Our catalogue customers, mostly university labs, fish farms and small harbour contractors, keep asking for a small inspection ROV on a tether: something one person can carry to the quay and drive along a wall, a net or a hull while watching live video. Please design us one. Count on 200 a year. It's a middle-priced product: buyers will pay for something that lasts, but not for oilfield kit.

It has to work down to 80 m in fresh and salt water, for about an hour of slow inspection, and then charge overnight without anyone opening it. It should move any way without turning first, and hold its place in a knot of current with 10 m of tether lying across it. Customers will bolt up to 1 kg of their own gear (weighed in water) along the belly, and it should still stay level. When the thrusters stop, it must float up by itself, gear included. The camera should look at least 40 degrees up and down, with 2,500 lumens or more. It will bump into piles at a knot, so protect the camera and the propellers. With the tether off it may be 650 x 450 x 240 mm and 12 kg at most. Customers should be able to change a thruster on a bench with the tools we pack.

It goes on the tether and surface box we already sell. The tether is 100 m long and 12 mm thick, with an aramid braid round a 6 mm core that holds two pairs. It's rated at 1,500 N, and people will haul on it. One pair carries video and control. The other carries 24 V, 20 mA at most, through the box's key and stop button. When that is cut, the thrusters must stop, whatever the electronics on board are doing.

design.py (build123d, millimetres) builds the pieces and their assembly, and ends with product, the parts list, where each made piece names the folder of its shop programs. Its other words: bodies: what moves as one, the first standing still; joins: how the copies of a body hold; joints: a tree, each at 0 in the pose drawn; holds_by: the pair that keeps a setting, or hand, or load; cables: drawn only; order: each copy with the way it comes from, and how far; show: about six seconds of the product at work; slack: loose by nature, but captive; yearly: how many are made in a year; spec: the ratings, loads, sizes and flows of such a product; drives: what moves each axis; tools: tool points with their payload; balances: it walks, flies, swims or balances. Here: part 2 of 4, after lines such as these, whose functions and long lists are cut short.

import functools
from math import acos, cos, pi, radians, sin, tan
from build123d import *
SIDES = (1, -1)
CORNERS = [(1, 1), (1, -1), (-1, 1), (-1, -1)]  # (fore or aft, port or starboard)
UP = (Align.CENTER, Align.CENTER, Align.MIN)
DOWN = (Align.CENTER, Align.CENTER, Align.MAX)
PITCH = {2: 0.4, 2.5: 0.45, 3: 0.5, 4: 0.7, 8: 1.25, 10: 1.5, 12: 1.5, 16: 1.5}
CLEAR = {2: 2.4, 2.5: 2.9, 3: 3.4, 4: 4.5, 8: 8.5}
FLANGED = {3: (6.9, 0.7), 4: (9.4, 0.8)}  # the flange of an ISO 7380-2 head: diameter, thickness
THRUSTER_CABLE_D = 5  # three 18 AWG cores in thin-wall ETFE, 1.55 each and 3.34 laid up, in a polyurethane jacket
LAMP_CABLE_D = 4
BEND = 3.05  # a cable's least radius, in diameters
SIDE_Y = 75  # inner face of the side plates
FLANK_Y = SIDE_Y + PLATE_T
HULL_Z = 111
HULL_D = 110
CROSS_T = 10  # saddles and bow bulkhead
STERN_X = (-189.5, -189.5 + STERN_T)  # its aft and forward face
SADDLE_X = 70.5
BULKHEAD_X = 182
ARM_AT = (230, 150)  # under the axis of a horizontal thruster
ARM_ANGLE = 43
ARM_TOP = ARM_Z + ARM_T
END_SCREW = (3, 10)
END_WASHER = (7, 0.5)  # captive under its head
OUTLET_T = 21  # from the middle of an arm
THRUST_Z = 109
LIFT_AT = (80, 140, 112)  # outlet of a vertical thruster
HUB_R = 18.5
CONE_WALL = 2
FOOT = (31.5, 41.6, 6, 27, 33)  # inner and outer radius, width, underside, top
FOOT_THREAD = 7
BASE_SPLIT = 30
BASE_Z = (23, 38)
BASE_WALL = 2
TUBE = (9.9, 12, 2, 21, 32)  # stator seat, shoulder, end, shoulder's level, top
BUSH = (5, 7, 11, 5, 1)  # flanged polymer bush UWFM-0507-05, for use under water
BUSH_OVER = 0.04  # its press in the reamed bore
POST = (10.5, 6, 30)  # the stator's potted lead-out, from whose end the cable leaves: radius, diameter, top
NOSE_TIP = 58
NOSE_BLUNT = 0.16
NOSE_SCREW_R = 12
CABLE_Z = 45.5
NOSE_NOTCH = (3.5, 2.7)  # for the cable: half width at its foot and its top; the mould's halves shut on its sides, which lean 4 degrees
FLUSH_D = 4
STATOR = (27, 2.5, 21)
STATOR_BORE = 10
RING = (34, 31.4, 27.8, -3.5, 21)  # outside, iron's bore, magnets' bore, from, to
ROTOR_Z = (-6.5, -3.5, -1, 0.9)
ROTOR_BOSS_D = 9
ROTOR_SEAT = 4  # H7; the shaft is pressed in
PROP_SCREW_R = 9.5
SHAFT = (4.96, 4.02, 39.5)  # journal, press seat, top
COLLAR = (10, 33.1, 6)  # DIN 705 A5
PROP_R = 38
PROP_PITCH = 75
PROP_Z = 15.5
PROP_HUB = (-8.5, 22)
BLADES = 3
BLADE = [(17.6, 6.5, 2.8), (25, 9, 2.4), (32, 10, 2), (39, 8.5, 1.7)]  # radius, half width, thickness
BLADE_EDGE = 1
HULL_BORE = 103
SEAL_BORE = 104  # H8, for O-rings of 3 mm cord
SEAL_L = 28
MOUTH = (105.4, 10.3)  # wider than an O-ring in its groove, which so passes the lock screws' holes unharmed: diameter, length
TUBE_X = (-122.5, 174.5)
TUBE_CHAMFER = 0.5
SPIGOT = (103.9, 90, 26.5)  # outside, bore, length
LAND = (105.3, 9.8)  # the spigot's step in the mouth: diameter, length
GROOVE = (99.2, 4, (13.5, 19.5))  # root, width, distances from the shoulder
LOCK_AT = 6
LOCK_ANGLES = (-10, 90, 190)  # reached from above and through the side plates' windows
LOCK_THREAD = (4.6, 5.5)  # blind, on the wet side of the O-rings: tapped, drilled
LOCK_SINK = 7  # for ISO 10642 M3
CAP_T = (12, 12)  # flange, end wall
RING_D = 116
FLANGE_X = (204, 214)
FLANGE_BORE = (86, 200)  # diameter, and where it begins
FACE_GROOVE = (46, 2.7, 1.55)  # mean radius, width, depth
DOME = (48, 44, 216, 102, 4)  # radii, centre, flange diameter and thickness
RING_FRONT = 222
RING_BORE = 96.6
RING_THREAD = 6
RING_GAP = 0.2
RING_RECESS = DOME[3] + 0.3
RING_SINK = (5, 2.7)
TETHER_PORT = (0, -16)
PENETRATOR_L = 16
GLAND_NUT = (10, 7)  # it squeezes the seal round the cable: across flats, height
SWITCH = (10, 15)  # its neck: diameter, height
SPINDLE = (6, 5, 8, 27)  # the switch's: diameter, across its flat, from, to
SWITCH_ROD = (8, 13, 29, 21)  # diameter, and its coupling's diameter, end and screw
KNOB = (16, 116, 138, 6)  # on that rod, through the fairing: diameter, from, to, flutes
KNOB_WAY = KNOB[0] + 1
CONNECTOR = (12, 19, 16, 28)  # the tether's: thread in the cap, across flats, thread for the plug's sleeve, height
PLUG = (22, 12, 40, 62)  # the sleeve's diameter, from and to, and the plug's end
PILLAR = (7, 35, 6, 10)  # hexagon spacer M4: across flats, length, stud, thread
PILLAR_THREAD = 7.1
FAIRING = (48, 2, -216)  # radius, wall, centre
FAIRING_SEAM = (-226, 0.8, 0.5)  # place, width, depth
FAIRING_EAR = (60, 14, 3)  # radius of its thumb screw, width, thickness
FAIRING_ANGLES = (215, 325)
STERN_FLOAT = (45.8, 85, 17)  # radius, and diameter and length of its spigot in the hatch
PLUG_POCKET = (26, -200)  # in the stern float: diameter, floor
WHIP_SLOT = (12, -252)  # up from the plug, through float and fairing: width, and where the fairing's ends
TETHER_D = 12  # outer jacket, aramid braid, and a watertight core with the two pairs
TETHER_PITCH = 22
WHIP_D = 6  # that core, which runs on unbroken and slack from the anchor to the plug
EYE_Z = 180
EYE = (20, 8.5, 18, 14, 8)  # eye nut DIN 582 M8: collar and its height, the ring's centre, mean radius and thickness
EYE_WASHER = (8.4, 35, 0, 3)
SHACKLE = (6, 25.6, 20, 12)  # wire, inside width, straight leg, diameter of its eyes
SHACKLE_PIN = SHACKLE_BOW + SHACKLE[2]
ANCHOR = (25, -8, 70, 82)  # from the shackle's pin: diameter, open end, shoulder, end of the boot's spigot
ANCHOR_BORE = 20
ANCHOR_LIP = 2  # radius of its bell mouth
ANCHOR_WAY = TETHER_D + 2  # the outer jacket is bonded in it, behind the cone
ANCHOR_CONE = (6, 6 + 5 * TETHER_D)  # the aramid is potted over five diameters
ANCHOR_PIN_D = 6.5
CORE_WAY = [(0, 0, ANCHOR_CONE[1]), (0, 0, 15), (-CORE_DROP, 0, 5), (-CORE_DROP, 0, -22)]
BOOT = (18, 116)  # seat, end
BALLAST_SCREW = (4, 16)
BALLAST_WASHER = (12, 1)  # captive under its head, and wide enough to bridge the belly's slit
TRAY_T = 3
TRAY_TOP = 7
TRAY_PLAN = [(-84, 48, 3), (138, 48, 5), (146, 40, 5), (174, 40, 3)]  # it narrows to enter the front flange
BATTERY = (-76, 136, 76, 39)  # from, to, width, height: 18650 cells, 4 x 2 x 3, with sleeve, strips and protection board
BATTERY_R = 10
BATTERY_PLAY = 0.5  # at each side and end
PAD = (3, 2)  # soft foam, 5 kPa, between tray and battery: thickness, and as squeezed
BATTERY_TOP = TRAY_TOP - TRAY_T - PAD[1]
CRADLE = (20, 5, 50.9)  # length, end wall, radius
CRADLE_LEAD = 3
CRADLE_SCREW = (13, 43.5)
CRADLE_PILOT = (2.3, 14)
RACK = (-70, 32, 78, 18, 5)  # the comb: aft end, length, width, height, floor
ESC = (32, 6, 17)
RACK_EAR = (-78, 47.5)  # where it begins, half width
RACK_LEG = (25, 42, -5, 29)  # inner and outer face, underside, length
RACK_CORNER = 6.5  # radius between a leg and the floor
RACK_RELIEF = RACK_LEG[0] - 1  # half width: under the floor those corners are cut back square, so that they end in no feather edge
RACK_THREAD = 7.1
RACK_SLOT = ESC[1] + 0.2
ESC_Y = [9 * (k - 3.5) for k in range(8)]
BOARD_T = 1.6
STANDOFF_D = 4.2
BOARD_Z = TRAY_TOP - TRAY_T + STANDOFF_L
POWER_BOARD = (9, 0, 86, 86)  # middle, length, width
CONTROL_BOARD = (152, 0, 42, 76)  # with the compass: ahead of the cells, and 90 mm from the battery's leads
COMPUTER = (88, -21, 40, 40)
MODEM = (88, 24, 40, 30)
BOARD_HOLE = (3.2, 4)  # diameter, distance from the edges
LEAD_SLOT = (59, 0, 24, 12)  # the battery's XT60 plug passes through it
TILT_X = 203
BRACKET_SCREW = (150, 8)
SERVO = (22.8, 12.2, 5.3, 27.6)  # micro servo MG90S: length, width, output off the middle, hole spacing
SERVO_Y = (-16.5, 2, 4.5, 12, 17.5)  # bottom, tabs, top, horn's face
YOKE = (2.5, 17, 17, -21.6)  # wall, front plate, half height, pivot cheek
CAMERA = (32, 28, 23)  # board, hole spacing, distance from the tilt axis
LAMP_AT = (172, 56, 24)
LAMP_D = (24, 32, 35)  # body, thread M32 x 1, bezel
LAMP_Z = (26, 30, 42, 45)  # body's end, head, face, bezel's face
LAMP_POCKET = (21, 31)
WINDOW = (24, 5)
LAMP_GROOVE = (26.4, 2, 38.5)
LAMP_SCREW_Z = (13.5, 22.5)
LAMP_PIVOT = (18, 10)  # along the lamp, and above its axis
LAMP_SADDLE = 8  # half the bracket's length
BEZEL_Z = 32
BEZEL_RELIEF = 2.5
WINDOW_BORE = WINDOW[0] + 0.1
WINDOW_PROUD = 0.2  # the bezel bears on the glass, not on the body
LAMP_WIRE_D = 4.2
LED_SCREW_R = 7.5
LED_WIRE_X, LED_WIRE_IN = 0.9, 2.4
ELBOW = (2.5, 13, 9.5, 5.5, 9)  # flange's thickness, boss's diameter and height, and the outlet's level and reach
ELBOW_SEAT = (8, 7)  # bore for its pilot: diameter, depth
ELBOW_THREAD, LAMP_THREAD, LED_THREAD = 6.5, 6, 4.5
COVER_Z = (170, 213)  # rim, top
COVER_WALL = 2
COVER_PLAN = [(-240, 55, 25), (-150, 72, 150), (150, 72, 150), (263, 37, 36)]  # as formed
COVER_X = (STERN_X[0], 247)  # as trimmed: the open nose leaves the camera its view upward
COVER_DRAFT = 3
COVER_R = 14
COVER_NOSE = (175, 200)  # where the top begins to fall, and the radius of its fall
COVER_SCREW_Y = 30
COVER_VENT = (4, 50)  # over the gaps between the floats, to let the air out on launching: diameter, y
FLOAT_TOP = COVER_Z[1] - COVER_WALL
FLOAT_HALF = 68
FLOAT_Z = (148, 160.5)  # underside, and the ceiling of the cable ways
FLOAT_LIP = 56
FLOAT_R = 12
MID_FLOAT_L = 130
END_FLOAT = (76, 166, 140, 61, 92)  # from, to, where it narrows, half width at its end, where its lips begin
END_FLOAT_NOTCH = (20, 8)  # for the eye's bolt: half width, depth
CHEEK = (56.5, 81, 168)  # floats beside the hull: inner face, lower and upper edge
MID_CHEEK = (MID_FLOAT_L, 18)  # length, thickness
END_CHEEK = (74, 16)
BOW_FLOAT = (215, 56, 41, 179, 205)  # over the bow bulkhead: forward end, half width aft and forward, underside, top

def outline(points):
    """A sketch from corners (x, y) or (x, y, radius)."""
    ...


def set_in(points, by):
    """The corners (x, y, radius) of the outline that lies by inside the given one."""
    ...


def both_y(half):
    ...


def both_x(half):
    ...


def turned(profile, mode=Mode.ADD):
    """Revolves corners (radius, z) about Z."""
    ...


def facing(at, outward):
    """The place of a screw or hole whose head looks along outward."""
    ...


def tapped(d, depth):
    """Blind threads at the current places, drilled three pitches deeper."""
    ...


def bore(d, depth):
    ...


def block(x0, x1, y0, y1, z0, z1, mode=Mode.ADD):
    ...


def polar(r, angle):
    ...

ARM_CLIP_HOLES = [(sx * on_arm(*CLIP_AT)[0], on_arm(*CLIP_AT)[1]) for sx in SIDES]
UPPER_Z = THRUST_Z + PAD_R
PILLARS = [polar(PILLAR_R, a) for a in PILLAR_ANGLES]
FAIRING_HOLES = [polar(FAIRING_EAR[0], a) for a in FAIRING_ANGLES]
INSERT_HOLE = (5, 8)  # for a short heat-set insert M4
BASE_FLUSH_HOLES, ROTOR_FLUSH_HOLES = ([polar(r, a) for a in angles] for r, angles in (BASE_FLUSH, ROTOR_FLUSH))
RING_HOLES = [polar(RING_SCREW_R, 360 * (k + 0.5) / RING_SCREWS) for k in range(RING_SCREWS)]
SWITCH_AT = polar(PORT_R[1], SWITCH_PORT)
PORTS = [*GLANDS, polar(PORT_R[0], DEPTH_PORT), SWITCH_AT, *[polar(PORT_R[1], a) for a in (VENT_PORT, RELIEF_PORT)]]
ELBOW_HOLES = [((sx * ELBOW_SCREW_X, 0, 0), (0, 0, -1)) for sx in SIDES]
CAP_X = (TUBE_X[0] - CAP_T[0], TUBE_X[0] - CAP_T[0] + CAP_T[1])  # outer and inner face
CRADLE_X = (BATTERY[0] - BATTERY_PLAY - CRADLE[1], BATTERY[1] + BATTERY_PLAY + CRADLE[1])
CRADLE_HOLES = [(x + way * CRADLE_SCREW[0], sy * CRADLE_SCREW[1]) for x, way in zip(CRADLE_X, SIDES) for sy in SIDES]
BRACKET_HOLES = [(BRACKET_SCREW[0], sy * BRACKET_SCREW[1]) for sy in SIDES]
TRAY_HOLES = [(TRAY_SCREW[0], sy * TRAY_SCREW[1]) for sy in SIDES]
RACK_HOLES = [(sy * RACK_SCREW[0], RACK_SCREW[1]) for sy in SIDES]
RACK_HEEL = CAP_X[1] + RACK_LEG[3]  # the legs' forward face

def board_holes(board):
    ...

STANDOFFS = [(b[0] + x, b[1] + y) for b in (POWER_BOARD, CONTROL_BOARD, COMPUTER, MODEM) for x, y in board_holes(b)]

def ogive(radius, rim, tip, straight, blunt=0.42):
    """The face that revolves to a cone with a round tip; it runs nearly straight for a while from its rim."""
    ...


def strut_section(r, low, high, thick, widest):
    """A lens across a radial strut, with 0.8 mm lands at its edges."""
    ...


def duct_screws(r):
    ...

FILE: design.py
def make_base_blank():
    """The four-armed motor base as moulded: everything leans away from its middle level"""
    low, top = BASE_Z
    mid, inner = BASE_SPLIT, HUB_R - BASE_WALL
    seat, shoulder, end, level, crown = TUBE
    r0, r1, width, under, over = FOOT
    with BuildPart() as base:
        turned([(BUSH[1] / 2 - 0.2, end + 0.5), (BUSH[1] / 2 + 0.3, end), (seat / 2 - 0.4, end), (seat / 2 - 0.18, end + 0.4), (seat / 2, level), (shoulder / 2 - 0.1, level), (shoulder / 2, mid - 1.2, 0.6),
                (inner, mid - 1.2, 0.6), (inner + 0.1, low), (HUB_R - 0.12, low), (HUB_R, mid), (HUB_R - 0.14, top), (inner + 0.12, top), (inner, mid + 1, 0.6),
                (shoulder / 2, mid + 1), (shoulder / 2, crown), (BUSH[1] / 2 + 0.3, crown), (BUSH[1] / 2 - 0.2, crown - 0.5), (BUSH[1] / 2 - 0.4, (end + crown) / 2)])
        arm = loft([strut_section(inner + 1, low + 0.5, top - 1, 3, mid), strut_section(r0 + 1, under + 0.3, over - 0.3, 3, mid)], ruled=True, mode=Mode.PRIVATE)
        foot = loft([Plane.XY.offset(z) * outline(both_y([(r0 + e, width / 2 - e), (r1 - e, width / 2 - e)])) for z, e in ((under, 0.06), (mid, 0), (over, 0.06))],
                    ruled=True, mode=Mode.PRIVATE)
        with PolarLocations(0, 4, 45):
            add([arm, foot])
        with Locations(*[(0, sy * NOSE_SCREW_R, mid) for sy in SIDES]):
            Cone(2.75, 2.6, top - mid, align=UP)
        with Locations(*[(0, sy * NOSE_SCREW_R, top) for sy in SIDES]):
            Cone(0.83, 0.91, 7, align=DOWN, mode=Mode.SUBTRACT)
        with Locations((POST[0], 0, mid + 2)):
            bore(POST[1] + 0.3, 5)
        with Locations(*[(x, y, mid + 2) for x, y in BASE_FLUSH_HOLES]):
            bore(FLUSH_D, 5)
        extrude(Plane.YZ.offset(-HUB_R - 1) * outline(both_x([(2.3, 33.5), (2.5, top + 1)])), amount=4, mode=Mode.SUBTRACT)  # way in for the collar's key
    return base.part


def make_motor_base():
    with BuildPart() as base:
        add(make_base_blank())
        Hole(BUSH[1] / 2)  # reamed, so that both bushes lie in line
        with Locations(*duct_screws(FOOT[1])):
            tapped(2.5, FOOT_THREAD)
    return base.part


def make_nose_cone():
    rim = BASE_Z[1]
    with BuildPart() as nose:
        revolve(ogive(HUB_R - 0.14, rim, NOSE_TIP, 4, NOSE_BLUNT), Axis.Z)
        with BuildPart(mode=Mode.SUBTRACT):
            revolve(ogive(HUB_R - 0.14 - CONE_WALL, rim, NOSE_TIP - CONE_WALL, 4, NOSE_BLUNT), Axis.Z)
            with Locations(*[(0, sy * NOSE_SCREW_R, rim) for sy in SIDES]):
                Cone(4.6, 4.9, NOSE_TIP - rim, align=UP, mode=Mode.SUBTRACT)
        with Locations(*[(0, sy * NOSE_SCREW_R, rim + CONE_WALL) for sy in SIDES]):
            Cone(2.6, 2.9, NOSE_TIP - rim, align=UP, mode=Mode.SUBTRACT)
            Hole(1.25)
        extrude(nose_notch(), amount=HUB_R, mode=Mode.SUBTRACT)
    return nose.part


def nose_notch():
    foot, top = NOSE_NOTCH
    return Plane.YZ.offset(POST[0]) * outline(both_x([(foot, BASE_Z[1] - 1, 0), (top, CABLE_Z + top, top - 0.1)]))


def blade_slope(r, hand):
    return hand * PROP_PITCH / (2 * pi * r)


def blade_plane(r):
    """The root section lies inside the hub."""
    return Plane.YZ.offset(r - (1.6 if r < HUB_R else 0))


def make_propeller(hand=1):
    """Its hub slips over the rotor. hand: 1 right, -1 left."""
    floor, top = PROP_HUB
    with BuildPart() as propeller:
        sections = []
        for r, half, thick in BLADE:
            plane, rise, edge = blade_plane(r), half * blade_slope(r, hand), BLADE_EDGE / 2
            arcs = [Edge.make_three_point_arc((-half, PROP_Z - rise + way * edge), (0, PROP_Z + way * thick / 2), (half, PROP_Z + rise + way * edge)) for way in SIDES]
            lands = [Edge.make_line((way * half, PROP_Z + way * rise - edge), (way * half, PROP_Z + way * rise + edge)) for way in SIDES]
            sections.append(plane * Face(Wire(arcs + lands)))
        blade = loft(sections, mode=Mode.PRIVATE)
        with PolarLocations(0, BLADES):
            add(blade)
        Cylinder(PROP_R, 100, mode=Mode.INTERSECT)
        turned([(0, floor), (HUB_R - 0.1, floor, 1.2), (HUB_R + 0.3, PROP_Z), (HUB_R + 0.2, top), (0, top)])
        turned([(0, ROTOR_Z[0]), (RING[0] / 2 + 0.1, ROTOR_Z[0], 0.5), (RING[0] / 2 + 0.5, top + 1), (0, top + 1)], Mode.SUBTRACT)
        with Locations(*[(sx * PROP_SCREW_R, 0) for sx in SIDES]):
            Hole(CLEAR[3] / 2)
        with Locations(*ROTOR_FLUSH_HOLES):
            Hole(FLUSH_D / 2)
    return propeller.part


def make_right_propeller():
    return make_propeller(1)


def make_left_propeller():
    return make_propeller(-1)


def make_rotor_base():
    low, shoulder, top, boss = ROTOR_Z
    out, spigot, seat = RING[0] / 2, RING[1] / 2 - 0.02, ROTOR_SEAT / 2
    with BuildPart() as rotor:
        turned([(seat, low), (out - 0.3, low), (out, low + 0.3), (out, shoulder), (spigot, shoulder), (spigot, top - 0.3), (spigot - 0.3, top),
                (ROTOR_BOSS_D / 2, top), (ROTOR_BOSS_D / 2, boss), (seat + 0.25, boss), (seat, boss - 0.25)])
        with Locations(*[(sx * PROP_SCREW_R, 0) for sx in SIDES]):
            Hole(1.5)
        with Locations(*ROTOR_FLUSH_HOLES):
            Hole(FLUSH_D / 2)
    return rotor.part


def make_shaft():
    journal, seat, top = SHAFT
    low, shoulder = ROTOR_Z[0] + 0.4, ROTOR_Z[3]
    with BuildPart() as shaft:
        turned([(0, low), (seat / 2 - 0.3, low), (seat / 2, low + 0.6), (seat / 2, shoulder), (journal / 2, shoulder), (journal / 2, top - 0.4),
                (journal / 2 - 0.4, top), (0, top)])
    return shaft.part


def make_stator():
    """Nine teeth, wound and potted. Its cable is threaded through the base first; the lead-out follows, and keys it."""
    d, low, top = STATOR
    with BuildPart() as stator:
        turned([(STATOR_BORE / 2, low), (d / 2, low, 1.2), (d / 2, top, 0.8), (STATOR_BORE / 2, top)])
        with Locations((0, 0, low + 2)), PolarLocations(d / 2, 9):
            Box(1.2, 1.6, top - low - 4, align=UP, mode=Mode.SUBTRACT)
        with Locations((POST[0], 0, top - 1)):
            Cylinder(POST[1] / 2, POST[2] - top + 1, align=UP)
    return stator.part


def make_magnet_ring():
    out, iron, magnets, low, top = RING
    with BuildPart() as ring:
        turned([(iron / 2, low + 0.4), (iron / 2 + 0.4, low), (out / 2, low), (out / 2, top), (iron / 2, top)])
        pole = revolve(Plane.XZ * outline([(magnets / 2, 3), (iron / 2, 3), (iron / 2, top - 1), (magnets / 2, top - 1)]), Axis.Z, 24, mode=Mode.PRIVATE)
        with PolarLocations(0, 12):
            add(pole)
    return ring.part


def make_bush():
    d, out, flange, length, thick = BUSH
    with BuildPart() as bush:
        turned([(d / 2, 0), (flange / 2, 0), (flange / 2, -thick), ((out + BUSH_OVER) / 2, -thick), ((out + BUSH_OVER) / 2, 0.4 - length), (out / 2 - 0.3, -length),
                (d / 2, -length)])
    return bush.part


def make_collar():
    with BuildPart() as collar:
        turned([(2.5, 0), (COLLAR[0] / 2, 0, 0.3), (COLLAR[0] / 2, COLLAR[2], 0.3), (2.5, COLLAR[2])])
        with Locations(facing((-COLLAR[0] / 2, 0, COLLAR[2] / 2), (-1, 0, 0))):
            bore(3, 4)
    return collar.part


# ---------------------------------------------------------------- hull
def lock_places(x, r):
    return [facing((*polar(r, a), x), (*polar(1, a), 0)) for a in LOCK_ANGLES]


LOCK_X = (TUBE_X[0] + LOCK_AT, TUBE_X[1] - LOCK_AT)
LOCK_HEAD_R = HULL_D / 2 - (LOCK_SINK - 6.72) / 2


def tube_mouth(x, way):
    """Mouth, 20 degree lead-in and seal bore at one end of the hull tube."""
    r, length = MOUTH[0] / 2, MOUTH[1]
    return [(radius, x + way * s) for radius, s in ((r + 0.4, 0), (r, 1), (r, length), (SEAL_BORE / 2, length + 2), (SEAL_BORE / 2, SEAL_L), (HULL_BORE / 2, SEAL_L + 2))]


def tube_rim(x, way):
    return [(HULL_D / 2 - TUBE_CHAMFER, x), (HULL_D / 2, x + way * TUBE_CHAMFER)]


def lock_threads(x):
    with BuildPart(mode=Mode.PRIVATE) as holes, Locations(*lock_places(x, LAND[0] / 2)):
        for d, depth in zip((3, 3 - PITCH[3]), LOCK_THREAD):
            Cylinder(d / 2, depth, align=DOWN)
    return holes.part


def make_hull_tube():
    x0, x1 = TUBE_X
    with BuildPart() as tube:
        turned(tube_mouth(x0, 1) + tube_mouth(x1, -1)[::-1] + tube_rim(x1, -1) + tube_rim(x0, 1)[::-1])
        with Locations(*[p for x in LOCK_X for p in lock_places(x, HULL_D / 2)]):
            CounterSinkHole(CLEAR[3] / 2, LOCK_SINK / 2, 5, 90)
    return tube.part


def spigot_profile(shoulder, way):
    """A plug with two O-ring grooves, from its shoulder to its bore."""
    out, inside, length = SPIGOT
    root, width, starts = GROOVE
    points = [(LAND[0] / 2, 0), (LAND[0] / 2, LAND[1]), (out / 2, LAND[1] + 2)]
    for s in starts:
        points += [(out / 2, s), (root / 2, s), (root / 2, s + width), (out / 2, s + width)]
    points += [(out / 2, length - 1.5), (out / 2 - 0.6, length), (inside / 2, length)]
    return [(r, shoulder + way * s) for r, s in points]


def make_rear_cap():
    outer, inner = CAP_X
    with BuildPart() as cap:
        turned([(0, outer), (HULL_D / 2 - 1, outer), (HULL_D / 2, outer + 1), (HULL_D / 2, TUBE_X[0])] + spigot_profile(TUBE_X[0], 1) + [(SPIGOT[1] / 2, inner), (0, inner)])
        with Locations(*[(x, y, inner) for x, y in PORTS]):
            bore(10, CAP_T[1])  # M10 x 1.5 penetrator ports
        with Locations((*TETHER_PORT, inner)):
            bore(CONNECTOR[0], CAP_T[1])  # M12 x 1.5 tether port
        with Locations(*[(x, y, inner) for x, y in RACK_HOLES]):
            tapped(4, RACK_THREAD)
        with Locations(*[facing((x, y, outer), (0, 0, -1)) for x, y in PILLARS]):
            tapped(4, PILLAR_THREAD)
        add(lock_threads(LOCK_X[0]), mode=Mode.SUBTRACT)
    return cap.part


def make_front_flange():
    back, face = FLANGE_X
    small, begins = FLANGE_BORE
    r, width, depth = FACE_GROOVE
    with BuildPart() as flange:
        turned([(small / 2, face), (RING_D / 2 - 0.5, face), (RING_D / 2, face - 0.5), (RING_D / 2, back + 0.5), (RING_D / 2 - 0.5, back), (HULL_D / 2, back), (HULL_D / 2, TUBE_X[1])]
               + spigot_profile(TUBE_X[1], -1) + [(SPIGOT[1] / 2, begins), (small / 2, begins + 2)])
        turned([(r - width / 2, face - depth), (r + width / 2, face - depth), (r + width / 2, face), (r - width / 2, face)], Mode.SUBTRACT)
        with Locations(*[(x, y, face) for x, y in RING_HOLES]):
            tapped(2.5, RING_THREAD)
        add(lock_threads(LOCK_X[1]), mode=Mode.SUBTRACT)
    return flange.part


def make_dome():
    out, inside, centre, flange, thick = DOME
    seat = FLANGE_X[1]
    with BuildPart() as dome:
        turned([(inside, seat), (out, seat), (out, centre + out, out), (0, centre + out), (0, centre + inside), (inside, centre + inside, inside)])
        turned([(inside, seat), (flange / 2, seat), (flange / 2, seat + thick, 0.6), (inside + 1, seat + thick)])
    return dome.part


def make_dome_ring():
    """Stands a little off the flange, so that its screws clamp the dome."""
    back, lip = FLANGE_X[1] + RING_GAP, FLANGE_X[1] + DOME[4]
    with BuildPart() as ring:
        turned([(RING_RECESS / 2, back + 0.5), (RING_RECESS / 2 + 0.5, back), (RING_D / 2 - 0.5, back), (RING_D / 2, back + 0.5), (RING_D / 2, RING_FRONT - 0.5), (RING_D / 2 - 0.5, RING_FRONT),
                (RING_BORE / 2, RING_FRONT), (RING_BORE / 2, lip), (RING_RECESS / 2, lip)])
        with Locations(*[(x, y, RING_FRONT) for x, y in RING_HOLES]):
            CounterBoreHole(CLEAR[2.5] / 2, RING_SINK[0] / 2, RING_SINK[1])
    return ring.part


def port_fitting(nose, length, through=0, d=10, flats=14):
    """A bulkhead fitting: its hexagon head, with a groove for a face O-ring, stands on z = 0."""
    head = flats / 2 + 1
    with BuildPart() as fitting:
        turned([(through / 2, -CAP_T[1]), (d / 2, -CAP_T[1]), (d / 2, 1.15), (d / 2 + 2.1, 1.15), (d / 2 + 2.1, 0), (head, 0), (head, 7.5), (head - 0.5, 8),
                (nose / 2, 8), (nose / 2, length, 1), (through / 2, length)])
        with Locations((0, 0, 2.5)), PolarLocations(flats / 2 + 1, 6):
            Box(2, flats, 6, align=UP, mode=Mode.SUBTRACT)
    return fitting.part


def gland(cable_d):
    """Its body is tightened in the cap on the bench, its nut from astern once the cable is in."""
    flats, height = GLAND_NUT
    way = cable_d + 0.1
    with BuildPart() as fitting:
        add(port_fitting(flats - 1, PENETRATOR_L - 1, way))
        with BuildSketch(Plane.XY.offset(PENETRATOR_L)):
            RegularPolygon(flats / 2, 6, major_radius=False)
            Circle(way / 2, mode=Mode.SUBTRACT)
        extrude(amount=-height)
    return fitting.part


def make_penetrator():
    return gland(THRUSTER_CABLE_D)


def make_lamp_penetrator():
    return gland(LAMP_CABLE_D)


def make_tether_connector():
    d, flats, neck, height = CONNECTOR
    return port_fitting(neck, height, 0, d, flats)


def make_main_switch():
    d, _, begins, _ = SPINDLE
    with BuildPart() as switch:
        add(port_fitting(*SWITCH))
        with Locations((0, 0, SWITCH[1])):
            bore(d + 0.1, SWITCH[1] - begins + 0.1)
    return switch.part


def make_switch_spindle():
    """A quarter turn between two detents. Its flat faces +X."""
    d, flat, begins, ends = SPINDLE
    with BuildPart() as spindle:
        turned([(0, begins), (d / 2, begins), (d / 2, ends - 0.5), (d / 2 - 0.5, ends), (0, ends)])
        block(flat - d / 2, d, -d, d, SWITCH[1], ends, Mode.SUBTRACT)
    return spindle.part


def make_switch_rod():
    """Brings the main switch out through the fairing, which slides off over its knob and steadies it"""
    d, coupling, shoulder, screw = SWITCH_ROD
    knob, begins, ends, flutes = KNOB
    start, way = SWITCH[1] + 0.5, SPINDLE[0] / 2 + 0.15
    with BuildPart() as rod:
        turned([(0, start), (coupling / 2, start), (coupling / 2, shoulder), (d / 2, shoulder + 4), (d / 2, begins - 6), (knob / 2, begins), (knob / 2, ends, 2), (0, ends)])
        with BuildSketch(Plane.XY.offset(start)):
            Circle(way)
            with Locations((SPINDLE[1] - SPINDLE[0] + way, 0)):
                Rectangle(d, d, align=(Align.MIN, Align.CENTER), mode=Mode.SUBTRACT)
        extrude(amount=SPINDLE[3] - start, mode=Mode.SUBTRACT)
        with Locations(facing((coupling / 2, 0, screw), (1, 0, 0))):
            bore(1.8, coupling / 2)
        with Locations((0, 0, ends)), PolarLocations(knob / 2 + 1, flutes):
            bore(5, 12)
    return rod.part


def make_vent_plug():
    """A check valve under a dust cap: only the vacuum pump's probe opens it, so it can't be left open."""
    return port_fitting(10, 18)


def make_relief_valve():
    """Lets out the gas of a failing cell, or what a leak at depth has packed in, at a tenth of what the lock screws bear."""
    return port_fitting(12, 15)


def make_depth_sensor():
    return port_fitting(6, 10)


def make_tether_plug():
    """Its sleeve is screwed on by hand."""
    sleeve, begins, ends, tail = PLUG
    _, _, neck, height = CONNECTOR
    with BuildPart() as plug:
        turned([(0, height), (neck / 2, height), (neck / 2, begins), (sleeve / 2, begins, 1), (sleeve / 2, ends, 2), (neck / 2, ends), (neck / 2, tail - 9), (WHIP_D / 2 + 1, tail), (0, tail)])
    return plug.part


def make_pillar():
    """Three of them tie the rear cap to the stern bulkhead: they place the hull, and hold the tray while the tube is off."""
    flats, length, stud, thread = PILLAR
    with BuildPart() as pillar:
        with BuildSketch():
            RegularPolygon(flats / 2, 6, major_radius=False)
        extrude(amount=length)
        Cylinder(2, stud, align=DOWN)
        with Locations((0, 0, length)):
            bore(4, thread)
    return pillar.part


def make_stern_fairing():
    """Two thumb screws hold it, and its slot is open at the rim: it comes off by hand while the tether stays plugged in."""
    r, wall, centre = FAIRING
    face = STERN_X[0]
    reach, width, thick = FAIRING_EAR
    seam, wide, deep = FAIRING_SEAM
    half, slot_end = WHIP_SLOT[0] / 2, WHIP_SLOT[1]
    with BuildPart() as fairing:
        turned([(r, face), (r, centre - r, r), (0, centre - r), (0, centre - r + wall), (r - wall, centre - r + wall, r - wall), (r - wall, face)])
        root = (r ** 2 - (seam - centre) ** 2) ** 0.5 - deep
        turned([(root, seam - wide / 2), (r + 1, seam - wide / 2), (r + 1, seam + wide / 2), (root, seam + wide / 2)], Mode.SUBTRACT)
        ear = outline(both_y([(r - wall + 0.2, width / 2, 0), (reach + width / 2, width / 2, width / 2)]))
        extrude([Location((0, 0, face), a) * ear for a in FAIRING_ANGLES], amount=-thick)
        with Locations(*[(u, v, face) for u, v in FAIRING_HOLES]):
            bore(CLEAR[4], thick)
        extrude(Plane.XZ * outline(both_x([(half, slot_end, half), (half, face + 1, 0)])), amount=-r - 1, mode=Mode.SUBTRACT)
        with Locations((*SWITCH_AT, centre)):
            bore(KNOB_WAY, r)
    return fairing.part


def make_stern_float():
    """Fills the fairing, and centres it in the hatch"""
    r, spigot, length = STERN_FLOAT
    face, centre, half = STERN_X[0], FAIRING[2], WHIP_SLOT[0] / 2
    front, crown = face + length, centre - r
    with BuildPart() as foam:
        turned([(0, front), (spigot / 2 - 2, front), (spigot / 2, front - 2), (spigot / 2, face), (r, face), (r, crown, r), (0, crown)])
        with Locations((*TETHER_PORT, front)):
            bore(PLUG_POCKET[0], front - PLUG_POCKET[1])
        with Locations((*SWITCH_AT, front)):
            bore(KNOB_WAY, front - crown)
        extrude(Plane.XY.offset(front) * outline(both_x([(half, TETHER_PORT[1] - half, half), (half, r + 1, 0)])), amount=crown - front - 1, mode=Mode.SUBTRACT)
    return foam.part


def make_thumb_screw():
    """DIN 464 M4 x 10."""
    with BuildPart() as screw:
        turned(shank(4, 10) + [(2, 0), (4, 0), (4, 6), (8, 6, 0.5), (8, 9.5, 0.5), (0, 9.5)])
    return screw.part


# ---------------------------------------------------------------- tether
def make_eye_nut():
    """Its ring lies in the XZ plane, and stands upright on the vehicle."""
    collar, height, centre, mean, thick = EYE
    with BuildPart() as eye:
        Cone(collar / 2, collar / 2 - 2, height, align=UP)
        with Locations(facing((0, 0, centre), (0, 1, 0))):
            Torus(mean, thick / 2)
        Cylinder(4, centre, align=UP, mode=Mode.SUBTRACT)
    return eye.part


def make_shackle():
    """Z is 0 at its pin, which lies along Y."""
    wire, width, leg, eye = SHACKLE
    r = (width + wire) / 2
    with BuildPart() as shackle:
        with BuildLine(Plane.YZ) as bow:
            Line((r, 0), (r, -leg))
            ThreePointArc((r, -leg), (0, -leg - r), (-r, -leg))
            Line((-r, -leg), (-r, 0))
        sweep(Location((0, r, 0)) * Face(Wire.make_circle(wire / 2 - 0.05)), bow.line)
        with Locations(*[facing((0, sy * r, 0), (0, 1, 0)) for sy in SIDES]):
            Cylinder(eye / 2, wire)
            Cylinder(wire / 2, wire, mode=Mode.SUBTRACT)
    return shackle.part


def make_shackle_pin():
    """Screwed in by its flat head, which stands on z = 0."""
    wire, width, _, eye = SHACKLE
    with BuildPart() as pin:
        turned(shank(wire, width + 2 * wire) + [(wire / 2, 0), (eye / 2 - 1.5, 0), (eye / 2 - 1.5, 2), (0, 2)])
        extrude(Plane.XZ * outline(both_x([(4, 1, 0), (4, 12, 4)])), amount=1.5, both=True)
        with Locations(facing((0, 0, 8), (0, 1, 0))):
            Hole(1.2)  # for a seizing wire
    return pin.part


def make_tether_anchor():
    """A socket on the tether's end, hung in the shackle. The whip leaves its bell mouth downward, so that no swing to port or starboard can pinch it."""
    d, mouth, shoulder, end = ANCHOR
    inside, way, seat = ANCHOR_BORE / 2, ANCHOR_WAY / 2, BOOT[0] / 2
    with BuildPart() as anchor:
        turned([(inside, mouth, ANCHOR_LIP), (d / 2 - 0.3, mouth), (d / 2, mouth + 0.3), (d / 2, shoulder), (seat, shoulder), (seat, end - 1), (seat - 1, end), (way, end),
                (way, ANCHOR_CONE[1]), (inside, ANCHOR_CONE[0])])
        with Locations(facing((0, 0, 0), (0, 1, 0))):
            Hole(ANCHOR_PIN_D / 2)
    return anchor.part


def make_tether_potting():
    """Hard resin cast round the tether's splayed aramid strands; it wedges in the anchor's cone. The core passes through it in its own jacket, without a splice."""
    (wide, narrow), end = ANCHOR_CONE, ANCHOR[3]
    way = ANCHOR_WAY / 2 - 0.02
    with BuildPart() as plug:
        turned([(0, wide), (ANCHOR_BORE / 2 - 0.02, wide), (way, narrow), (way, end), (TETHER_D / 2, end), (TETHER_D / 2, narrow), (0, narrow)])
        with BuildLine() as core:
            FilletPolyline(*CORE_WAY, radius=BEND * WHIP_D)
        sweep(Location(CORE_WAY[0]) * Face(Wire.make_circle(WHIP_D / 2)), core.line, mode=Mode.SUBTRACT)
    return plug.part


def make_tether_boot():
    d, _, shoulder, end = ANCHOR
    seat, tail = BOOT
    with BuildPart() as boot:
        turned([(seat / 2 + 0.03, shoulder), (d / 2, shoulder), (d / 2, end, 10), (TETHER_D / 2 + 1, tail), (TETHER_D / 2, tail), (TETHER_D / 2, end), (seat / 2 + 0.03, end)])
    return boot.part


# ---------------------------------------------------------------- inside the hull
def tray_plan():
    return outline(both_y(TRAY_PLAN))

def make_tray():
    """Hangs under the controller rack."""
    under = Plane.XY.offset(TRAY_TOP - TRAY_T)
    with BuildPart() as tray:
        extrude(under * tray_plan(), amount=TRAY_T)
        with Locations(*TRAY_HOLES, *CRADLE_HOLES, *BRACKET_HOLES):
            Hole(CLEAR[3] / 2)
        with Locations(*STANDOFFS):
            Hole(STANDOFF_D / 2)
        extrude(under * lead_slot(), amount=TRAY_T, mode=Mode.SUBTRACT)
    return tray.part


def cradle_pocket():
    under, half = TRAY_TOP - TRAY_T, BATTERY[2] / 2 + BATTERY_PLAY
    return both_x([(half, BATTERY_TOP - BATTERY[3], BATTERY_R), (half, under + 8, 0)])


def cradle_plan():
    r = CRADLE[2]
    with BuildSketch() as plan:
        Circle(r)
        with Locations((0, TRAY_TOP - TRAY_T + r)):
            Rectangle(3 * r, 2 * r, mode=Mode.SUBTRACT)
    return plan.sketch


def make_battery_cradle():
    """Holds one end of the battery under the tray, and slides in the tube. Z runs along the hull."""
    length, wall, r = CRADLE
    under = TRAY_TOP - TRAY_T
    with BuildPart() as cradle:
        extrude(cradle_plan(), amount=length)
        extrude(outline(both_x([(26, -5, 4), (26, -25, 4)])), amount=length, mode=Mode.SUBTRACT)
        turned([(r - CRADLE_LEAD, 0), (r + 1, 0), (r + 1, CRADLE_LEAD + 1)], Mode.SUBTRACT)  # leads the tube on
        extrude(Plane.XY.offset(wall) * outline(cradle_pocket()), amount=length, mode=Mode.SUBTRACT)
        with Locations(*[facing((sy * CRADLE_SCREW[1], under, CRADLE_SCREW[0]), (0, 1, 0)) for sy in SIDES]):
            bore(*CRADLE_PILOT)
    return cradle.part


def make_battery():
    x0, x1, width, height = BATTERY
    with BuildPart() as pack:
        extrude(Plane.YZ.offset(x0) * outline(both_x([(width / 2, BATTERY_TOP, BATTERY_R), (width / 2, BATTERY_TOP - height, BATTERY_R)])), amount=x1 - x0)
    return pack.part


def lead_slot():
    with BuildSketch() as slot:
        with Locations(LEAD_SLOT[:2]):
            SlotOverall(*LEAD_SLOT[2:], rotation=90)
    return slot.sketch


PAD_PLAN = both_y([(CRADLE_X[0] + CRADLE[0] + 2, BATTERY[2] / 2, 4), (CRADLE_X[1] - CRADLE[0] - 2, BATTERY[2] / 2, 4)])


def make_battery_pad():
    """Presses the battery into its cradles."""
    with BuildPart() as pad:
        extrude(outline(PAD_PLAN), amount=PAD[0])
        extrude(lead_slot(), amount=PAD[0], mode=Mode.SUBTRACT)
    return pad.part


def rack_plan():
    inner, outer, _, _ = RACK_LEG
    ear, half = RACK_EAR
    return outline(both_y([(RACK_HEEL, inner, RACK_CORNER), (CAP_X[1], inner, 0), (CAP_X[1], outer, 0), (ear - 7, outer, 8), (ear, half, 3), (RACK[0] + RACK[1], half, 0)]))


def make_controller_rack():
    """A comb that holds the eight speed controllers on edge. Its two legs, bedded in paste, carry the tray and lead the heat to the rear cap: 0.9 K/W to the water."""
    x0, length, width, height, floor = RACK
    under = RACK_LEG[2] - TRAY_TOP
    with BuildPart() as rack:
        extrude(Plane.XY.offset(under) * rack_plan(), amount=floor - under)
        block(RACK_HEEL, 0, -HULL_D / 2, HULL_D / 2, under, 0, Mode.SUBTRACT)
        block(RACK_HEEL - RACK_CORNER, RACK_HEEL, -RACK_RELIEF, RACK_RELIEF, under, 0, Mode.SUBTRACT)
        block(x0, x0 + length, -width / 2, width / 2, 0, height)
        for y in ESC_Y:
            block(x0, x0 + length, y - RACK_SLOT / 2, y + RACK_SLOT / 2, floor, height, Mode.SUBTRACT)
        with Locations(*CRADLE_HOLES[:2]):
            Hole(CLEAR[3] / 2)
        with Locations(*TRAY_HOLES):
            Hole(1.5)  # M3
        with Locations(*[facing((RACK_HEEL, y, z - TRAY_TOP), (1, 0, 0)) for y, z in RACK_HOLES]):
            bore(CLEAR[4], RACK_LEG[3])
    return rack.part


def make_speed_controller():
    with BuildPart() as controller:
        extrude(Plane.YZ * outline(both_x([(ESC[1] / 2, 0, 1), (ESC[1] / 2, ESC[2], 1)])), amount=ESC[0])
    return controller.part


def board_plan(size):
    return outline(both_y([(-size[2] / 2, size[3] / 2, 2), (size[2] / 2, size[3] / 2, 2)]))


def bare_board(size):
    with BuildPart() as board:
        extrude(board_plan(size), amount=BOARD_T)
        with Locations(*board_holes(size)):
            Hole(BOARD_HOLE[0] / 2)
    return board.part


def make_power_board():
    with BuildPart() as board:
        add(bare_board(POWER_BOARD))
        for kind, _, x, y, angle in POWER_SOCKETS:
            for along, d in POWER_PINS.get(kind, ()):
                with Locations(Location((x, y, 0), angle) * Location((along, 0, 0))):
                    Hole(d / 2)
    return board.part


def make_control_board():
    return bare_board(CONTROL_BOARD)


def make_computer():
    with BuildPart() as computer:
        add(bare_board(COMPUTER))
        block(-20, 1, -2, 12, BOARD_T, BOARD_T + 13)  # Ethernet
        block(6, 20, 3, 9, BOARD_T, BOARD_T + 13)  # USB
        block(-2, 12, -15, -2, BOARD_T, BOARD_T + 5)  # processor under its heat sink
        block(-12, -6, -18, -6, BOARD_T, BOARD_T + 7)  # supply and serial port
    return computer.part


def make_modem():
    with BuildPart() as modem:
        add(bare_board(MODEM))
        block(-19, -11, -6, 6, BOARD_T, BOARD_T + 8)  # line and supply terminals
        block(-7, 4, -6, 6, BOARD_T, BOARD_T + 2)
        block(8, 18, -6, 6, BOARD_T, BOARD_T + 7)  # Ethernet
    return modem.part


# Keyed board connectors: length, width, height of the socket, and height when mated.
PLUGS = {"Controller": (14.5, 5.4, 8, 14), "Battery": (15.8, 8.2, 9, 18), "Ribbon": (28, 9, 9, 13), "Two-way": (7.5, 5.8, 7, 10), "Four-way": (12.5, 5.8, 7, 10),
         "Sensor": (9.9, 4.5, 6, 8), "Modem": (5.9, 4.5, 6, 8), "Motor": (14, 5.4, 10, 16)}
POWER_PINS = {"Controller": [(5, 2), (0, 2)], "Battery": [(3.6, 4.5), (-3.6, 4.5)]}  # place along the socket, and hole
# Kind, reference, place on the board, and angle.
POWER_SOCKETS = ([("Controller", f"J{k + 1}", -27, y, 0) for k, y in enumerate(ESC_Y)]
                 + [("Battery", "J9", 15, 0, 90), ("Ribbon", "J10", 36, -17.5, 90), ("Two-way", "J11", 9, 31, 0), ("Two-way", "J12", 18, 31, 0), ("Two-way", "J13", 27, 31, 0),
                    ("Four-way", "J14", 38, 10, 90)])
# The depth sensor's 3.3 V lead and the modem's 5 V lead each have a plug that mates with no other socket.
CONTROL_SOCKETS = [("Ribbon", "J1", -14, -15, 90), ("Sensor", "J2", -15, 22, 90), ("Four-way", "J3", 16, -20, 90), ("Four-way", "J4", 16, 0, 90), ("Modem", "J5", 16, 25, 90),
                   ("Two-way", "J6", 16, 13.5, 90)]


def plug_section(kind, inset):
    length, width = PLUGS[kind][0] / 2 - inset, PLUGS[kind][1] / 2 - inset
    return outline(both_y([(-length, width), (length - 1.2, width), (length, width - 1.2)]))


def make_socket(kind):
    with BuildPart() as socket:
        extrude(plug_section(kind, 0), amount=PLUGS[kind][2])
        extrude(Plane.XY.offset(2) * plug_section(kind, 0.8), amount=PLUGS[kind][2], mode=Mode.SUBTRACT)
    return socket.part


def make_plug(kind):
    _, _, rim, top = PLUGS[kind]
    with BuildPart() as plug:
        extrude(Plane.XY.offset(2) * plug_section(kind, 0.78), amount=rim - 2)
        extrude(Plane.XY.offset(rim) * plug_section(kind, 0), amount=top - rim)
    return plug.part


SERVO_MID = -SERVO[2]
SERVO_HOLES = [SERVO_MID + sx * SERVO[3] / 2 for sx in SIDES]
HORN_HOLES = (6.5, -6.5)


def make_camera_bracket():
    """Reaches from under the tray to the servo, which drops in from above with its lead. Its origin lies on the tilt axis."""
    length, width = SERVO[:2]
    bottom, tabs = SERVO_Y[:2]
    foot, under = BRACKET_SCREW[0] - TILT_X, TRAY_TOP - TRAY_T
    with BuildPart() as bracket:
        block(foot - 7, foot + 14, -13, 13, -9, under)
        block(foot + 10, -20, -13, tabs, -9, under)
        extrude(Plane.XZ.offset(-tabs) * outline(both_y([(-28, 9, 2), (12, 9, 3)])), amount=tabs - YOKE[3] - 0.3)
        pocket = both_x([(length / 2 + 0.2, -width / 2 - 0.2), (length / 2 + 0.2, 8), (length / 2 + 2.2, 10)])
        extrude(Plane.XZ.offset(-tabs) * outline([(SERVO_MID + x, z) for x, z in pocket]), amount=tabs - bottom + 0.3, mode=Mode.SUBTRACT)
        block(-24, -14, bottom, -9, -2, 10, Mode.SUBTRACT)  # the servo's lead
        with Locations(*[facing((x, tabs, 0), (0, 1, 0)) for x in SERVO_HOLES]):
            bore(1.8, 7)
        with Locations(facing((0, YOKE[3] + 0.3, 0), (0, -1, 0))):
            bore(3.1, 5)
        with Locations(*[(x - TILT_X, y, under) for x, y in BRACKET_HOLES]):
            bore(2.4, 10)
    return bracket.part


def make_servo_case():
    length, width = SERVO[:2]
    bottom, tabs, over, top, _ = SERVO_Y
    with BuildPart() as servo:
        block(SERVO_MID - length / 2, SERVO_MID + length / 2, bottom, top - 4, -width / 2, width / 2)
        block(SERVO_MID - 16, SERVO_MID + 16, tabs, over, -width / 2, width / 2)
        with Locations(facing((0, top, 0), (0, 1, 0))):
            Cylinder(5.8, 4, align=DOWN)
            bore(4.9, 4)
        with Locations(*[facing((x, over, 0), (0, 1, 0)) for x in SERVO_HOLES]):
            bore(2.3, over - tabs)
    return servo.part


def make_servo_output():
    top, face = SERVO_Y[3:]
    with BuildPart() as horn:
        with Locations(facing((0, face, 0), (0, 1, 0))):
            Cylinder(2.4, face - top + 4, align=DOWN)
        extrude(Plane.XZ.offset(-face) * outline(both_y([(-3.5, 9.5, 3), (3.5, 9.5, 3)])), amount=3)
        with Locations(*[facing((0, face, z), (0, 1, 0)) for z in HORN_HOLES]):
            bore(2, 3)
    return horn.part


CAMERA_HOLES = [(sy * CAMERA[1] / 2, sz * CAMERA[1] / 2) for sy, sz in CORNERS]


def make_camera_cradle():
    wall, front, half, pivot = YOKE
    horn = SERVO_Y[4]
    with BuildPart() as cradle:
        block(front, front + wall, pivot - wall, horn + wall, -half, half)
        for y in (horn + wall, pivot):
            extrude(Plane.XZ.offset(-y) * outline(both_y([(-5, 10, 4), (front + 1, 12, 0)])), amount=wall)
        with Locations(*[facing((CAMERA[2], y, z), (1, 0, 0)) for y, z in CAMERA_HOLES]):
            Cylinder(2.5, CAMERA[2] - front - 1, align=DOWN)
            bore(1.8, CAMERA[2] - front)
        with Locations(*[facing((0, horn + wall, z), (0, 1, 0)) for z in HORN_HOLES]):
            bore(CLEAR[2], wall)
        with Locations(facing((0, pivot - wall, 0), (0, -1, 0))):
            bore(3.3, wall)
    return cradle.part


def make_camera():
    size, _, back = CAMERA
    with BuildPart() as camera:
        block(back, back + BOARD_T, -size / 2, size / 2, -size / 2, size / 2)
        block(back, back + 7, -8, 8, -8, 8)
        block(back, back + 6, -4, 4, 11, size / 2)  # USB socket
        with Locations(facing((back + 22, 0, 0), (1, 0, 0))):
            Cylinder(6, 16, align=DOWN)  # M12 lens
            Cylinder(7, 5, align=DOWN)
            bore(9, 1)
        with Locations(*[facing((back + BOARD_T, y, z), (1, 0, 0)) for y, z in CAMERA_HOLES]):
            bore(2.3, BOARD_T)
    return camera.part


# ---------------------------------------------------------------- lamps
def make_lamp_body():
    body, thread, _ = (d / 2 for d in LAMP_D)
    neck, head, face, _ = LAMP_Z
    pocket, floor = LAMP_POCKET
    root, width, at = LAMP_GROOVE
    seat, glass = face - WINDOW[1] + WINDOW_PROUD, WINDOW_BORE / 2
    with BuildPart() as lamp:
        turned([(LAMP_WIRE_D / 2, 0), (body - 0.5, 0), (body, 0.5), (body, neck), (thread, head), (thread, face - 0.8), (thread - 0.8, face), (glass + 0.4, face), (glass, face - 0.7),
                (glass, at + width), (root / 2, at + width), (root / 2, at), (glass, at), (glass, seat), (pocket / 2, seat), (pocket / 2, floor), (LAMP_WIRE_D / 2, floor)])
        with Locations(facing((0, 0, 0), (0, 0, -1))):
            bore(*ELBOW_SEAT)
        with Locations(*[facing(*hole) for hole in ELBOW_HOLES]):
            tapped(2.5, ELBOW_THREAD)
        with Locations(*[(0, body, z) for z in LAMP_SCREW_Z]), Locations(facing((0, 0, 0), (0, 1, 0))):
            tapped(3, LAMP_THREAD)
        with Locations(*[(sx * LED_SCREW_R, 0, floor) for sx in SIDES]):
            tapped(2, LED_THREAD)
    return lamp.part


def make_lamp_bezel():
    _, thread, out = (d / 2 for d in LAMP_D)
    lip, face = LAMP_Z[2] + WINDOW_PROUD, LAMP_Z[3]
    with BuildPart() as bezel:
        turned([(thread, BEZEL_Z), (out - 0.5, BEZEL_Z), (out, BEZEL_Z + 0.5), (out, face - 1), (out - 1, face), (LAMP_POCKET[0] / 2 + 1.5, face), (LAMP_POCKET[0] / 2, face - 1.5),
                (LAMP_POCKET[0] / 2, lip), (thread + 0.2, lip), (thread + 0.2, lip - BEZEL_RELIEF), (thread, lip - BEZEL_RELIEF)])
    return bezel.part


def make_lamp_window():
    with BuildPart() as window:
        Cylinder(WINDOW[0] / 2, WINDOW[1], align=UP)
        chamfer(window.edges().filter_by(GeomType.CIRCLE), 0.5)
    return window.part


def make_led_module():
    """Its two wires come through its middle, into a through-board terminal on its front."""
    with BuildPart() as module:
        Cylinder(10, BOARD_T, align=UP)
        Hole(LAMP_WIRE_D / 2)
        block(-3, 3, -2.5, 2.5, BOARD_T, BOARD_T + 3)
        with Locations(*[(sx * LED_WIRE_X, 0, BOARD_T + LED_WIRE_IN) for sx in SIDES]):
            bore(1.5, LED_WIRE_IN)
        with Locations((0, 0, BOARD_T)), Locations(*[polar(6.3, a) for a in (90, 220, 320)]):
            Cylinder(1.7, 2.2, align=UP)
        with Locations(*[(sx * LED_SCREW_R, 0) for sx in SIDES]):
            Hole(1.1)
    return module.part


def make_lamp_elbow():
    """A flanged two-pin elbow connector that closes the lamp's rear. Two screws squeeze its face O-ring and aim it: the cable leaves along +Y."""
    flange, boss, height, level, reach = ELBOW
    rim, pilot, length, way = LAMP_D[0] / 2, ELBOW_SEAT[0] / 2 - 0.05, ELBOW_SEAT[1] - 1, LAMP_WIRE_D / 2
    with BuildPart() as elbow:
        turned([(way, length), (pilot - 0.5, length), (pilot, length - 0.5), (pilot, -1.15), (6.1, -1.15), (6.1, 0), (rim, 0), (rim, -flange, 0.5), (boss / 2, -flange),
                (boss / 2, -height, 2), (0, -height), (0, -2), (way, -2)])
        with Locations(facing((0, reach, -level), (0, 1, 0))):
            Cylinder(3.2, 5, align=DOWN)
        with Locations(*[place for place, _ in ELBOW_HOLES]):
            bore(CLEAR[2.5], flange)
    return elbow.part


def make_lamp_bracket():
    """Sits on the lamp; one screw through the side plate sets and clamps its tilt. Z is 0 at that screw."""
    body, reach = LAMP_D[0] / 2, SIDE_Y - LAMP_AT[1]
    with BuildPart() as bracket:
        extrude(outline([(-7, 8, 0), (4, 8, 0), (10, 5, 0), (reach, 5, 0), (reach, body + 3, 1), (-7, body + 3, 2)]), amount=LAMP_SADDLE, both=True)
        Cylinder(body, 30, mode=Mode.SUBTRACT)
        with Locations(*[facing((0, body + 3, z - LAMP_PIVOT[0]), (0, 1, 0)) for z in LAMP_SCREW_Z]):
            bore(CLEAR[3], 5)
        with Locations(facing((reach, LAMP_PIVOT[1], 0), (1, 0, 0))):
            bore(*INSERT_HOLE)
    return bracket.part


# ---------------------------------------------------------------- cover and floats
def cover_body(inset, below=0):
    """The cover's outside, or with inset its inside, run on below its rim."""
    rim, top = COVER_Z
    begins, radius = COVER_NOSE
    with BuildPart() as body:
        plan = outline(set_in(both_y(COVER_PLAN), inset - below * tan(radians(COVER_DRAFT))))
        extrude(Plane.XY.offset(rim - below) * plan, amount=top - rim + below + 2, taper=COVER_DRAFT)
        fall = 25
        corner = begins + (radius - inset) * tan(radians(fall / 2))
        side = [(-300, rim - 30), (320, rim - 30), (320, top - inset - (320 - corner) * tan(radians(fall))), (corner, top - inset, radius - inset), (-300, top - inset)]
        extrude(Plane.XZ * outline(side), amount=100, both=True, mode=Mode.INTERSECT)
        roof = [e for f in body.faces() if f.normal_at().Z > 0.8 for e in f.edges()]
        fillet([e for e in roof if roof.count(e) == 1], COVER_R - inset)
    return body.part


COVER_HOLES = [(sx * SADDLE_X, sy * COVER_SCREW_Y) for sx, sy in CORNERS]
COVER_VENTS = [(sx * SADDLE_X, sy * COVER_VENT[1]) for sx, sy in CORNERS]


def make_cover():
    with BuildPart() as cover:
        add(cover_body(0))
        add(cover_body(COVER_WALL, 2), mode=Mode.SUBTRACT)
        block(*COVER_X, -FLANK_Y, FLANK_Y, 0, 2 * COVER_Z[1], Mode.INTERSECT)
        with Locations(*COVER_HOLES):
            Hole(CLEAR[4] / 2)
        with Locations(*COVER_VENTS):
            Hole(COVER_VENT[0] / 2)
    return cover.part


FLOAT_SEAT = HULL_D / 2 + 1


def float_block(plan):
    """Rigid foam over the hull, with a cable way along each side of it"""
    low, ceiling = FLOAT_Z
    with BuildPart() as foam:
        extrude(Plane.XY.offset(low) * outline(plan), amount=FLOAT_TOP - low)
        fillet([e for e in foam.faces().sort_by(Axis.Z)[-1].edges() if abs(e.center().Y) > HULL_D / 2], FLOAT_R)
        block(-300, 300, -FLOAT_LIP, FLOAT_LIP, low - 1, ceiling, Mode.SUBTRACT)
        with Locations(facing((0, 0, HULL_Z), (1, 0, 0))):
            Cylinder(FLOAT_SEAT, 600, mode=Mode.SUBTRACT)
    return foam.part


MID_FLOAT_PLAN = both_y([(-MID_FLOAT_L / 2, FLOAT_HALF), (MID_FLOAT_L / 2, FLOAT_HALF)])
END_FLOAT_HALF = [(END_FLOAT[0], FLOAT_HALF), (END_FLOAT[2], FLOAT_HALF, 120), (END_FLOAT[1], END_FLOAT[3]), (END_FLOAT[1], END_FLOAT_NOTCH[0])]
END_FLOAT_PLAN = END_FLOAT_HALF + [(END_FLOAT[1] - END_FLOAT_NOTCH[1], 0, 25)] + both_y(END_FLOAT_HALF)[len(END_FLOAT_HALF):]


def make_middle_float():
    return float_block(MID_FLOAT_PLAN)


def make_end_float():
    with BuildPart() as foam:
        add(float_block(END_FLOAT_PLAN))
        block(0, END_FLOAT[4], -80, 80, FLOAT_Z[0] - 1, FLOAT_Z[1], Mode.SUBTRACT)
    return foam.part


BOW_FLOAT_PLAN = both_y([(END_FLOAT[1], BOW_FLOAT[1], 0), (BOW_FLOAT[0], BOW_FLOAT[2], 12)])


def make_bow_float():
    low, top = BOW_FLOAT[3:]
    with BuildPart() as foam:
        extrude(Plane.XY.offset(low) * outline(BOW_FLOAT_PLAN), amount=top - low)
    return foam.part


def cheek_plan(length):
    _, low, high = CHEEK
    return outline(both_x([(length / 2, low, 6), (length / 2, high, 0)]))


def cheek(length, thickness):
    """Rigid foam beside the hull, glued round the lip of the float above; it comes off with the cover. Z is 0 on its inner face."""
    with BuildPart() as foam:
        extrude(cheek_plan(length), amount=thickness)
        block(-length, length, FLOAT_Z[0], FLOAT_TOP, 0, FLOAT_HALF - CHEEK[0], Mode.SUBTRACT)
    return foam.part


def make_middle_cheek():
    return cheek(*MID_CHEEK)


def make_end_cheek():
    return cheek(*END_CHEEK)


# ---------------------------------------------------------------- standard parts
KEY = {2: 1.5, 2.5: 2, 3: 2.5, 4: 3, 8: 5.5}


def socketed(profile, key, top, depth):
    with BuildPart() as screw:
        turned(profile)
        with BuildSketch(Plane.XY.offset(top)):
            RegularPolygon(key / 2, 6, major_radius=False)
        extrude(amount=-depth, mode=Mode.SUBTRACT)
    return screw.part


def shank(d, length):
    return [(0, -length), (d * 0.38, -length), (d / 2, d * 0.12 - length)]


def make_cap_screw(d, length):
    head = {2: 3.8, 2.5: 4.5, 3: 5.5, 4: 7}[d] / 2
    return socketed(shank(d, length) + [(d / 2, 0), (head, 0), (head, 0.9 * d), (0.9 * head, d), (0, d)], KEY[d], d, 0.55 * d)


def make_button_screw(d, length):
    head, high = 0.95 * d, 0.55 * d
    return socketed(shank(d, length) + [(d / 2, 0), (head, 0), (head, 0.15 * high), (0.9 * head, 0.4 * high), (0.41 * head, high), (0, high)], KEY[d] - 0.5, high, 0.35 * d)


def make_flanged_screw(d, length):
    (flange, thick), high = FLANGED[d], 0.55 * d
    return socketed(shank(d, length) + [(d / 2, 0), (flange / 2, 0), (flange / 2, thick), (0.9 * d, thick), (0.7 * d, 0.78 * high), (0.4 * d, high), (0, high)], KEY[d] - 0.5, high, 0.35 * d)


def make_end_screw():
    """A cap screw with its captive washer, whose underside lies on z = 0."""
    washer, thick = END_WASHER
    with BuildPart() as screw:
        with Locations((0, 0, thick)):
            add(make_cap_screw(*END_SCREW))
        Cylinder(washer / 2, thick, align=UP)
    return screw.part


def make_ballast_screw():
    """A button head screw with its wide captive washer, whose underside lies on z = 0."""
    washer, thick = BALLAST_WASHER
    with BuildPart() as screw:
        with Locations((0, 0, thick)):
            add(make_button_screw(*BALLAST_SCREW))
        Cylinder(washer / 2, thick, align=UP)
    return screw.part


def make_countersunk_screw(d, length):
    head = 1.12 * d
    return socketed(shank(d, length) + [(d / 2, d / 2 - head), (head, 0), (0, 0)], KEY[d] - 0.5, 0, 0.35 * d)


def make_set_screw(d, length):
    return socketed(shank(d, length) + [(d / 2, 0), (0, 0)], d / 2, 0, 0.39 * length)


def make_tapping_screw(d, length):
    head, high = 0.95 * d, 0.83 * d
    with BuildPart() as screw:
        turned([(0, -length), (0.1 * d, -length), (d / 2, 0.8 * d - length), (d / 2, 0), (head, 0), (head, 0.58 * high), (0.66 * head, high), (0, high)])
        with Locations((0, 0, high)), PolarLocations(0, 2, angular_range=180):
            Box(d, 0.2 * d, 0.5 * high, align=DOWN, mode=Mode.SUBTRACT)
    return screw.part


def make_sleeve(d, out, low, top):
    """Heat-set inserts, standoffs, washers and dowels."""
    with BuildPart() as sleeve:
        turned([(d / 2, low), (out / 2, low), (out / 2, top), (d / 2, top)])
    return sleeve.part


def make_o_ring(inside, cord):
    with BuildPart() as ring:
        Torus((inside + cord) / 2, cord / 2)
    return ring.part


# ---------------------------------------------------------------- places
def placed(origin, x_dir, z_dir):
    return Plane(origin=origin, x_dir=x_dir, z_dir=z_dir).location


def along_arm(sx, sy):
    c, n = polar(1, ARM_ANGLE)
    return Vector(sx * c, sy * n, 0)


def across_arm(sx, sy):
    c, n = polar(1, ARM_ANGLE)
    return Vector(-sx * n, sy * c, 0)


def across(x):
    """A plate that stands across the vehicle."""
    return placed((x, 0, 0), (0, 1, 0), (1, 0, 0))


def spun(angle):
    return Location((0, 0, 0), (0, 0, angle))


def at(x=0, y=0, z=0):
    return Location((x, y, z))


FLIPPED = Location((0, 0, 0), (180, 0, 0))
HULL = placed((0, 0, HULL_Z), (0, 1, 0), (1, 0, 0))
INSIDE = at(z=HULL_Z)
TILT = at(TILT_X, 0, HULL_Z)
END_PIECES = [placed((sx * ARM_AT[0], sy * ARM_AT[1], THRUST_Z), along_arm(sx, sy), across_arm(sx, sy)) for sx, sy in CORNERS]
DUCTS = ([placed(Vector(sx * ARM_AT[0], sy * ARM_AT[1], THRUST_Z) + across_arm(sx, sy) * OUTLET_T, (0, 0, -1), -across_arm(sx, sy)) for sx, sy in CORNERS]
         + [placed((sx * LIFT_AT[0], sy * LIFT_AT[1], LIFT_AT[2]), (0, sy, 0), (0, 0, 1)) for sx, sy in CORNERS])
MOTORS = [duct * spun(0 if k < 4 else 180) for k, duct in enumerate(DUCTS)]  # +X is where the cable leaves
HANDS = [1, -1, -1, 1, -1, 1, 1, -1]
PROP_ANGLES = [0, 0, 0, 0, 90, 90, 90, 90]
ROTORS = [motor * spun(a) for motor, a in zip(MOTORS, PROP_ANGLES)]
LAMPS = [placed((LAMP_AT[0], sy * LAMP_AT[1], LAMP_AT[2]), (0, 1, 0), (1, 0, 0)) for sy in SIDES]
FITTINGS = [HULL * placed((u, v, CAP_X[0]), (-v, u, 0), (0, 0, -1)) for u, v in PORTS]
SWITCH_FITTING = FITTINGS[11]
TETHER_FITTING = HULL * at(*TETHER_PORT, CAP_X[0]) * FLIPPED
EYE_SEAT = placed((STERN_X[0] - EYE_WASHER[3], 0, EYE_Z), (0, 0, 1), (-1, 0, 0))
TETHER = EYE_SEAT * at(z=EYE[2]) * Location((0, 0, 0), (0, TETHER_PITCH, 0)) * at(z=SHACKLE_PIN)
SHACKLE_HEAD = TETHER * facing((0, -SHACKLE[1] / 2 - SHACKLE[0], 0), (0, -1, 0))
CLIPS = [placed((sx * ARM_CLIP_HOLES[0][0], sy * ARM_CLIP_HOLES[0][1], ARM_TOP), across_arm(sx, sy), (0, 0, 1)) for sx, sy in CORNERS]
BOW_FACE = BULKHEAD_X - CROSS_T / 2
BOARDS = {name: INSIDE * at(b[0], b[1], BOARD_Z) for name, b in (("Power board", POWER_BOARD), ("Control board", CONTROL_BOARD), ("Computer", COMPUTER), ("Modem", MODEM))}
SOCKETS = [(kind, board, BOARDS[board] * at(x, y, BOARD_T) * spun(a))
           for board, sockets in (("Power board", POWER_SOCKETS), ("Control board", CONTROL_SOCKETS)) for kind, _, x, y, a in sockets]
MOTOR_SOCKETS = [INSIDE * placed((RACK[0], y, TRAY_TOP + RACK[4] + ESC[2] / 2), (0, 0, 1), (-1, 0, 0)) for y in ESC_Y]
END_CHEEK_X = END_FLOAT[4] + END_CHEEK[0] / 2
UPPER_ARMS = [(f"Upper arm {hand}-{k + 1}", at(z=UPPER_Z) * spun(180 * k), sx) for hand, sx in zip(("left", "right"), SIDES) for k in range(2)]
